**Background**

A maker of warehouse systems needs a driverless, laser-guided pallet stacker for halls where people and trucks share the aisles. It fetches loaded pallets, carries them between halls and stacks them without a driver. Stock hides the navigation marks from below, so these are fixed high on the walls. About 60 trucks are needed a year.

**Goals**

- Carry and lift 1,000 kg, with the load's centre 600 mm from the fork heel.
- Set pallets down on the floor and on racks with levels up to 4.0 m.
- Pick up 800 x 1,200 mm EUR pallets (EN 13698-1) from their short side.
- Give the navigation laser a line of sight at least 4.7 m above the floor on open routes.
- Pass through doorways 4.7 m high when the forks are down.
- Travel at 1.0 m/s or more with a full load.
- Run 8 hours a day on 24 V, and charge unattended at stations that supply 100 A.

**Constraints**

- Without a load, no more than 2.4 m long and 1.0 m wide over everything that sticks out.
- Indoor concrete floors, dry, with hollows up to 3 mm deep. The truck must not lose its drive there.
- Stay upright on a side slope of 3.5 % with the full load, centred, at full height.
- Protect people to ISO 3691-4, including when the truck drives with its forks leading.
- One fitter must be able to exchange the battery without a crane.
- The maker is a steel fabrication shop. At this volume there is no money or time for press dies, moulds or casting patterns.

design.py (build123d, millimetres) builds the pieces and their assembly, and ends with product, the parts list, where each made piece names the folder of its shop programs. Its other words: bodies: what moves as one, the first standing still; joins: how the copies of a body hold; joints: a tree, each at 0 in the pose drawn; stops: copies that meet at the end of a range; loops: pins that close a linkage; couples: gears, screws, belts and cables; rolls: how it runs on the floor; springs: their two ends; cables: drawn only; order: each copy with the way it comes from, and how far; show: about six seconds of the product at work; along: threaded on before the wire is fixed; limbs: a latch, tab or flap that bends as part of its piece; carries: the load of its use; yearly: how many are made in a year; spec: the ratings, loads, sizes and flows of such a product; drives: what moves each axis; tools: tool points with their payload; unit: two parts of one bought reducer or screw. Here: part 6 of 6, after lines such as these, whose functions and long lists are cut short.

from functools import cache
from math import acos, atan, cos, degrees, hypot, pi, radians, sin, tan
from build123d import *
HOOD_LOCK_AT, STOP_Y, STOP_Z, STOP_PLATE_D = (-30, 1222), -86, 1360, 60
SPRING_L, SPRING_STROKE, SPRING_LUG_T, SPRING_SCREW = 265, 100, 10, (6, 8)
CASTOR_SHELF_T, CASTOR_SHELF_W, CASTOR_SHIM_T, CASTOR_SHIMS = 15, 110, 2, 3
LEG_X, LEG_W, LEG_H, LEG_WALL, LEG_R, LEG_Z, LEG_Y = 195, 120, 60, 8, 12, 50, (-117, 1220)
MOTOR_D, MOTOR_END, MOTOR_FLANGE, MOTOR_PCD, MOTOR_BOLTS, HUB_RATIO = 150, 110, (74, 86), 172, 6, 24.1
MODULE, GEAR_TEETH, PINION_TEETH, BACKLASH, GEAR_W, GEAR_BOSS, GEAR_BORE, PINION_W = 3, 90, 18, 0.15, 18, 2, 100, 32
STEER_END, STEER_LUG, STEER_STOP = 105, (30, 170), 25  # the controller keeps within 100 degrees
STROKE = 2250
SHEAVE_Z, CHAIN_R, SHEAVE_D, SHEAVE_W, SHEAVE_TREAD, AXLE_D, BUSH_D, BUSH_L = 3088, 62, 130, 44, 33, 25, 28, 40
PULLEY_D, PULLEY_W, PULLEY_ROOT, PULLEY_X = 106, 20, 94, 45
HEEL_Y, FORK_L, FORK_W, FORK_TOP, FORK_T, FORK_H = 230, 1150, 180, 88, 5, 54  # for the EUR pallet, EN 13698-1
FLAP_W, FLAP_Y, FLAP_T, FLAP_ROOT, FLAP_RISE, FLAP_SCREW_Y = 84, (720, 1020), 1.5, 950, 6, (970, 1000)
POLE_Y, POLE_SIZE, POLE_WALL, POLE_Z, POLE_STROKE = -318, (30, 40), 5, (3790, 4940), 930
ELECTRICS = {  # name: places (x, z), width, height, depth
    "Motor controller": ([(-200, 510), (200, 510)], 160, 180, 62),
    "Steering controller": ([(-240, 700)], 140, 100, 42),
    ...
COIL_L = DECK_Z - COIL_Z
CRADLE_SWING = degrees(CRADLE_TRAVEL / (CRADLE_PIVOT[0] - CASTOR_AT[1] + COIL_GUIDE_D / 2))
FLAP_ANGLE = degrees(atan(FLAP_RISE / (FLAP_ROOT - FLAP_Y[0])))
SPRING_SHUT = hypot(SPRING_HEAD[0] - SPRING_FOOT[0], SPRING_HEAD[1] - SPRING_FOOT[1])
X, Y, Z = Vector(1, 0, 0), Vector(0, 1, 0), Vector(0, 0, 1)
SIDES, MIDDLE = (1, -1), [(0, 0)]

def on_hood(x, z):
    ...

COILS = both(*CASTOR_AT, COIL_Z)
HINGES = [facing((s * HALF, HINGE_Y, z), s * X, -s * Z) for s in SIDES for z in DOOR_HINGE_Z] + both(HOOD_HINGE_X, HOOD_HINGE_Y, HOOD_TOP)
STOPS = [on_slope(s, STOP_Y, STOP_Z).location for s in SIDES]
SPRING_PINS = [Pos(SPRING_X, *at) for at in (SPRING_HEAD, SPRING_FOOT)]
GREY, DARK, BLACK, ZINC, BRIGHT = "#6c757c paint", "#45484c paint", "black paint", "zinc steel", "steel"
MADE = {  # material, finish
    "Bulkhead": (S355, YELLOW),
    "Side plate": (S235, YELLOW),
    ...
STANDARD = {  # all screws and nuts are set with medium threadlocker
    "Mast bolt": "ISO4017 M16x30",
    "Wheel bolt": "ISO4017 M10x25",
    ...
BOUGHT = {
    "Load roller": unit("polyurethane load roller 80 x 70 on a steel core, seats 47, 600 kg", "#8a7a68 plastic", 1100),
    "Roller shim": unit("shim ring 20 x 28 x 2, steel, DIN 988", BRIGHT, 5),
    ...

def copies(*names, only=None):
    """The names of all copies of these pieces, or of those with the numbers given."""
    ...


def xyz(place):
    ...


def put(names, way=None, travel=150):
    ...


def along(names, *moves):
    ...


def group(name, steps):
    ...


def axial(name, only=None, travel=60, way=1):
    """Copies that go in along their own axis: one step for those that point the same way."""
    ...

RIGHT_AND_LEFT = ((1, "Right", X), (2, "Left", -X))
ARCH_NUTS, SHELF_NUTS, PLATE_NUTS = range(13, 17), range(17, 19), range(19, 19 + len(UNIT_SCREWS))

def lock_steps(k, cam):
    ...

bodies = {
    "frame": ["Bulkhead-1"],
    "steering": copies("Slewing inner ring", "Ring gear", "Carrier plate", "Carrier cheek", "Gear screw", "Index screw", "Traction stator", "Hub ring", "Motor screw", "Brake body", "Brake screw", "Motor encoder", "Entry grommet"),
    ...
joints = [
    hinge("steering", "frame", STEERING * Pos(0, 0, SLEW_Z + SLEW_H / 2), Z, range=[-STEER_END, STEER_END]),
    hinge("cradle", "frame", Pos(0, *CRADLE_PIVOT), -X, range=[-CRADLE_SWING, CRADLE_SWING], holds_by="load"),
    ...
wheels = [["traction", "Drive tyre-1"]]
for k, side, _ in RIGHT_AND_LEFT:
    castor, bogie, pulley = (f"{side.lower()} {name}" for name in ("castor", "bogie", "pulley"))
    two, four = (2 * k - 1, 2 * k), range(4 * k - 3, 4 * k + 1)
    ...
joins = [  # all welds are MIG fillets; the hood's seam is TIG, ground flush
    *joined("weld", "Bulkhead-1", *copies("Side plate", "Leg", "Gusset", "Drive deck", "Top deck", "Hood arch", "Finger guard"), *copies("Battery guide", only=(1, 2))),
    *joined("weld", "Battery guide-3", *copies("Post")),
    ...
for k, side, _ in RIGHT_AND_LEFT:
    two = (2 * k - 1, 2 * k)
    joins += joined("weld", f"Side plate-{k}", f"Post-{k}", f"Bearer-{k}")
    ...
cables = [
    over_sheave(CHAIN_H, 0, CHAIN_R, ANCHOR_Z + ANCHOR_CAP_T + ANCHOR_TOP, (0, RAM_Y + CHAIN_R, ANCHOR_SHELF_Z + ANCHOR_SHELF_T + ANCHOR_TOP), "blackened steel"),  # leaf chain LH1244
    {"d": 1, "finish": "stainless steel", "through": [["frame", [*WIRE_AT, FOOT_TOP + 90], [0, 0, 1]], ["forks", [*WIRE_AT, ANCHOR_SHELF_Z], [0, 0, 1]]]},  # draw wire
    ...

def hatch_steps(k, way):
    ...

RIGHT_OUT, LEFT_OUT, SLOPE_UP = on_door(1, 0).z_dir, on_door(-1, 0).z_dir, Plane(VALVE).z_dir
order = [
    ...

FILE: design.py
    group("steering motor", [put(copies("Steering motor", "Steering shaft")), put("Key-1", Y, 30), put("Pinion-1", -Z, 40), put("Pinion washer-1", -Z, 20), put("Pinion screw-1", -Z, 30)]),
    along("@steering motor", 90 * Z, -200 * Y), along(copies("Steering motor screw"), 300 * Z, -200 * Y),
    # The cradle goes in from below; the truck is let down on its springs before the droop screws go in. Then scanner and skirt.
    group("cradle", [
        put("Cradle bar-1"), *[put(f"Cradle arm-{k}", way, 60) for k, _, way in RIGHT_AND_LEFT], put(copies("Castor shelf"), -Z), put(copies("Spring guide"), Z), *axial("Cradle bush", travel=30),
        *[put(copies("Castor shim", only=(n, n + CASTOR_SHIMS)), -Z) for n in range(CASTOR_SHIMS, 0, -1)],
        put(copies("Castor plate", "Castor fork", "Castor wheel"), -Z), *axial("Castor screw"), put(copies("Castor spring"), Z, 200),
    ]),
    put("@cradle", -Z, 400), put(copies("Cradle shim"), -Z, 400), *axial("Cradle screw"), put(copies("Droop washer"), Z, 30), *axial("Droop screw"),
    put(copies("Safety scanner", "Scanner optics"), -Z, 200), put("Floor sensor-1", -Z, 200), *axial("Sensor screw"),
    put("Front skirt-1", -Y), *axial("Skirt washer"), *axial("Skirt bolt"), put("Right skirt-1", X - Y), put("Left skirt-1", -X - Y),
    *[put(copies(*names, only=[k]), way) for k, _, way in RIGHT_AND_LEFT for names in (("Front rubbing plate", "Rear rubbing plate", "Service hatch"), ("Edge rail", "Safety edge"))],
    *axial("Rubbing sleeve"), *axial("Rubbing screw"), *axial("Service screw"), *axial("Edge screw"),
    put(copies("Lead grommet"), -X, 30), put("Charging block-1", X), *axial("Sleeve"), *axial("Block screw"), put(copies("Charging contact"), X), *axial("Contact screw"),
    # Hydraulic pack, battery and electrics.
    group("pack", [put(copies("Pack manifold", "Pack motor", "Pack tank"))]), along("@pack", 30 * Z, -8 * Y, 300 * Z), *axial("Pack bolt"),
    along("Battery stop-2", 40 * Z, -150 * X), *axial("Floor screw", (3, 4), 80), put(copies("Battery tray", "Cell"), X, 800), along("Battery stop-1", 40 * Z, 150 * X), *axial("Floor screw", (1, 2), 80),
    group("electrics", [
        put("Electrical plate-1"), put(copies("Standoff"), Y), *axial("Clinch nut", PLATE_NUTS), put(copies(*ELECTRICS, "Output board"), -Y), *axial("Unit screw"), *axial("Board screw"),
    ]),
    put("@electrics", -Y, 300), *axial("Plate screw"),
    # Pole and scanner.
    group("pole cylinder", [put(copies("Pole barrel", "Pole rod")), *axial("Banjo fitting", travel=30)]), put("@pole cylinder", -Y), put("Pusher screw-1", -Z),
    group("pole", [
        put("Pole-1"), put("Rod block-1", -X), put("Guide rail-1", X), *axial("Rail screw"), put(copies("Guide carriage"), -Z, 300),
        group("head", [put("Head bracket-1"), put("Cable duct-1", -Z), put("Duct bush-1", -Z), put("Laser gland-1", Z)]), put("@head", Z, 1200), *axial("Head screw"),
        group("laser", [put("Laser shelf-1"), *axial("Clinch nut", SHELF_NUTS), put(copies("Laser base", "Laser head"), Z, 200), *axial("Laser screw")]), put("@laser", Z, 200), *axial("Shelf screw"),
        put("Head guard-1", Y, 200), *axial("Guard screw"),
    ]),
    put("@pole", Z, 1200), put("Rod set screw-1", -Y, 40), *axial("Guide screw"), put("Column cover-1", -Y), *axial("Cover screw"),
    put("Valve block-1", -SLOPE_UP), along(copies("Valve screw"), 30 * SLOPE_UP, 150 * Z, 400 * X), *axial("Hose fitting"),
    *[put(copies("Lamp base", "Lamp lens", only=[k]), way) for k, _, way in RIGHT_AND_LEFT], *axial("Lamp nut", travel=30),
    put(copies("Hose bridge", "Junction box"), -X), *axial("Bridge screw"), put("Pendant holder-1", -Y), *axial("Holder screw"), put(copies("Pendant", "Pendant key"), Z),
    # Hatches, hood and doors.
    *[put(copies("Stop collar", "Stop head", only=[k]), Plane(STOPS[k - 1]).z_dir) for k, _, _ in RIGHT_AND_LEFT], *axial("Contact block", (8, 9), 20, -1),
    *hatch_steps(1, X), *hatch_steps(2, -X),
    group("hood", [
        put("Hood band-1"), put("Hood top-1", Z), put("Spring lug-1", -Z, 60), *axial("Clinch nut", range(9, 13)), *lock_steps(3, "Hood cam-1"),
        put(copies("Spring tube", "Spring rod"), -X), *axial("Spring screw", [1]),
    ]),
    along("@hood", 30 * on_hood(*HOOD_LOCK_AT).y_dir, -14 * Y, 300 * Z), along("Spring screw-2", -40 * X, -38 * Z, -290 * Y, -60 * Z, -200 * Y),  # this screw goes in with the lid open
    group("left door", [put("Left door-1"), put("Door lip-1", Y), *axial("Clinch nut", range(5, 9)), put(copies("Grille", "Fan"), LEFT_OUT)]), put("@left door", -Y, 300),
    group("right door", [
        put("Right door-1"), *axial("Clinch nut", range(1, 5)), put("Display panel-1", RIGHT_OUT), put(copies("Display frame", "Display"), RIGHT_OUT),
        put(copies("Selector", "Reset button", "Push button", "Panel socket", "Handle"), RIGHT_OUT), put(copies("Switch plate", "Switch knob"), RIGHT_OUT),
        *axial("Handle screw"), put(copies("Contact block", only=range(1, 8)) + ["Switch body-1"], -RIGHT_OUT), put(copies("Pendant plug", "Port cap", "Port screw"), RIGHT_OUT), put("Port nut-1", -RIGHT_OUT),
        *lock_steps(1, "Door cam-1"), *lock_steps(2, "Door cam-2"),
    ]),
    along("@right door", 15 * X, -300 * Y),
    *[put(copies("Fixed leaf", "Door leaf", only=[k + 1]), Plane(place).z_dir) for k, place in enumerate(HINGES)], *axial("Fixed leaf screw"), *axial("Door leaf screw"),
]

product = {
    "name": "Laser-guided pallet stacker",
    "yearly": 60,

    "pieces": {
        **{name: {"folder": name.lower().replace(" ", "_"), "material": material, "finish": finish} for name, (material, finish) in MADE.items()},
        **{name: {"bought": size, "finish": ZINC} for name, size in STANDARD.items()},
        "Skirt bolt": {"bought": "ISO7380 M10x16", "finish": "blackened steel"},
        "Fork gland": {"bought": "GLAND M16", "finish": "black plastic"},
        "Laser gland": {"bought": "GLAND M12", "finish": "black plastic"},
        "Bearing inner ring": {"bought": "BEARING 6204"},
        "Bearing outer ring": {"bought": "BEARING 6204"},
        **BOUGHT,
    },
    "bodies": bodies,
    "joins": joins,
    "joints": joints,
    "springs": [{"copy": f"Castor spring-{k}", "from": ["cradle", xyz(coil)], "to": ["frame", xyz(coil * Pos(0, 0, COIL_L))]} for k, coil in enumerate(COILS, 1)],
    "limbs": [{"name": f"{side.lower()} flap", "of": f"Pallet flap-{k}", "box": [[-FLAP_W, FLAP_Y[0] - 5, -1], [FLAP_W, FLAP_ROOT - 1, 2 * FLAP_RISE]], "at": [way.X * LEG_X, FLAP_ROOT, FORK_TOP], "axis": list(X), "range": [0, FLAP_ANGLE]}
              for k, side, way in RIGHT_AND_LEFT],
    "stops": [
        *[{"joint": "steering", "at": s * STEER_END, "between": ["Carrier plate-1", f"Steering stop-{k}"]} for k, s in enumerate(SIDES, 1)],
        {"joint": "cradle", "at": CRADLE_SWING, "between": ["Spring guide-1", "Drive deck-1"]},
        {"joint": "cradle", "at": -CRADLE_SWING, "between": ["Droop washer-1", "Drive deck-1"]},
        *[{"joint": "mast", "at": at, "between": ["Lift rod-1", "Lift barrel-1"]} for at in (0, STROKE)],
        *[{"joint": "pole", "at": at, "between": ["Pole rod-1", "Pole barrel-1"]} for at in (-POLE_STROKE, 0)],
        {"joint": "forks", "at": 0, "between": ["Mast roller-5", "Stop screw-1"]},
        {"joint": "forks", "at": STROKE, "between": ["Mast roller-6", "Stop screw-3"]},
        *[{"joint": "spring rod", "at": SPRING_L - SPRING_SHUT - back, "between": ["Spring rod-1", "Spring tube-1"]} for back in (0, SPRING_STROKE)],
    ],
    "loops": [{"between": ["spring rod", "frame"], "at": xyz(SPRING_PINS[1]), "axis": list(X)}],
    "couples": [
        {"follows": "steering pinion", "drive": "steering", "ratio": -GEAR_TEETH / PINION_TEETH, "between": ["Pinion-1", "Ring gear-1"]},
        {"follows": "traction rotor", "drive": "traction", "ratio": HUB_RATIO, "between": ["Traction rotor-1", "Hub carrier-1"], "unit": True},
        {"follows": "forks", "drive": "mast", "ratio": 1, "cable": True},  # by the leaf chain, which stands among the cables
        {"follows": "sheave", "drive": "mast", "ratio": degrees(1 / CHAIN_R), "cable": True},
        *[{"follows": f"{side} pulley", "drive": "mast", "ratio": degrees(1 / (PULLEY_ROOT / 2 + 4)), "cable": True} for side in ("right", "left")],
    ],
    "drives": [
        {"joint": "steering", "by": ["Steering motor-1", "Steering shaft-1"], "rated": 430, "peak": 860, "speed": 90},
        {"joint": "traction", "by": ["Traction stator-1", "Traction rotor-1"], "rated": 160, "peak": 320, "speed": 590, "brake": True},
        {"joint": "mast", "by": ["Lift barrel-1", "Lift rod-1"], "rated": 30000, "peak": 31400, "speed": 58, "brake": True},  # seat valves hold it
        {"joint": "pole", "by": ["Pole barrel-1", "Pole rod-1"], "rated": 1000, "peak": 2000, "speed": 100, "brake": True},  # load-holding valves hold it
        {"joint": "laser", "by": ["Laser base-1", "Laser head-1"], "rated": 0.05, "peak": 0.1, "speed": 2160},
    ],
    "tools": [{"on": "Fork-1", "at": [0, HEEL_Y + 600, FORK_TOP], "payload_kg": 1000}],
    "carries": [{"on": copies("Fork"), "newtons": 9810}],
    "rolls": {"along": list(Y), "wheels": wheels, "driven_by": "traction"},
    "cables": cables,
    "order": order,
    "show": [
        {"move": {"steering": 60, "laser": 360}, "seconds": 0.7},
        {"move": {"steering": 0, "laser": 720}, "seconds": 0.7},
        {"move": {"traction": -360, "laser": 1440}, "seconds": 1.2},
        {"move": {"mast": 1500, "laser": 2160}, "seconds": 1.6},
        {"move": {"mast": 150, "pole": -POLE_STROKE, "laser": 2880}, "seconds": 1.4},
        {"move": {"traction": 0, "laser": 3600}, "seconds": 1.2},
    ],
    "spec": {
        "grams": 1200000,
        "volts": 24,
        "run_hours": 8,
        "loads": [{"on": f"Fork-{k}", "newtons": 4905, "way": list(-Z), "at": [way.X * LEG_X, HEEL_Y + 600, FORK_TOP]} for k, _, way in RIGHT_AND_LEFT],
    },
}
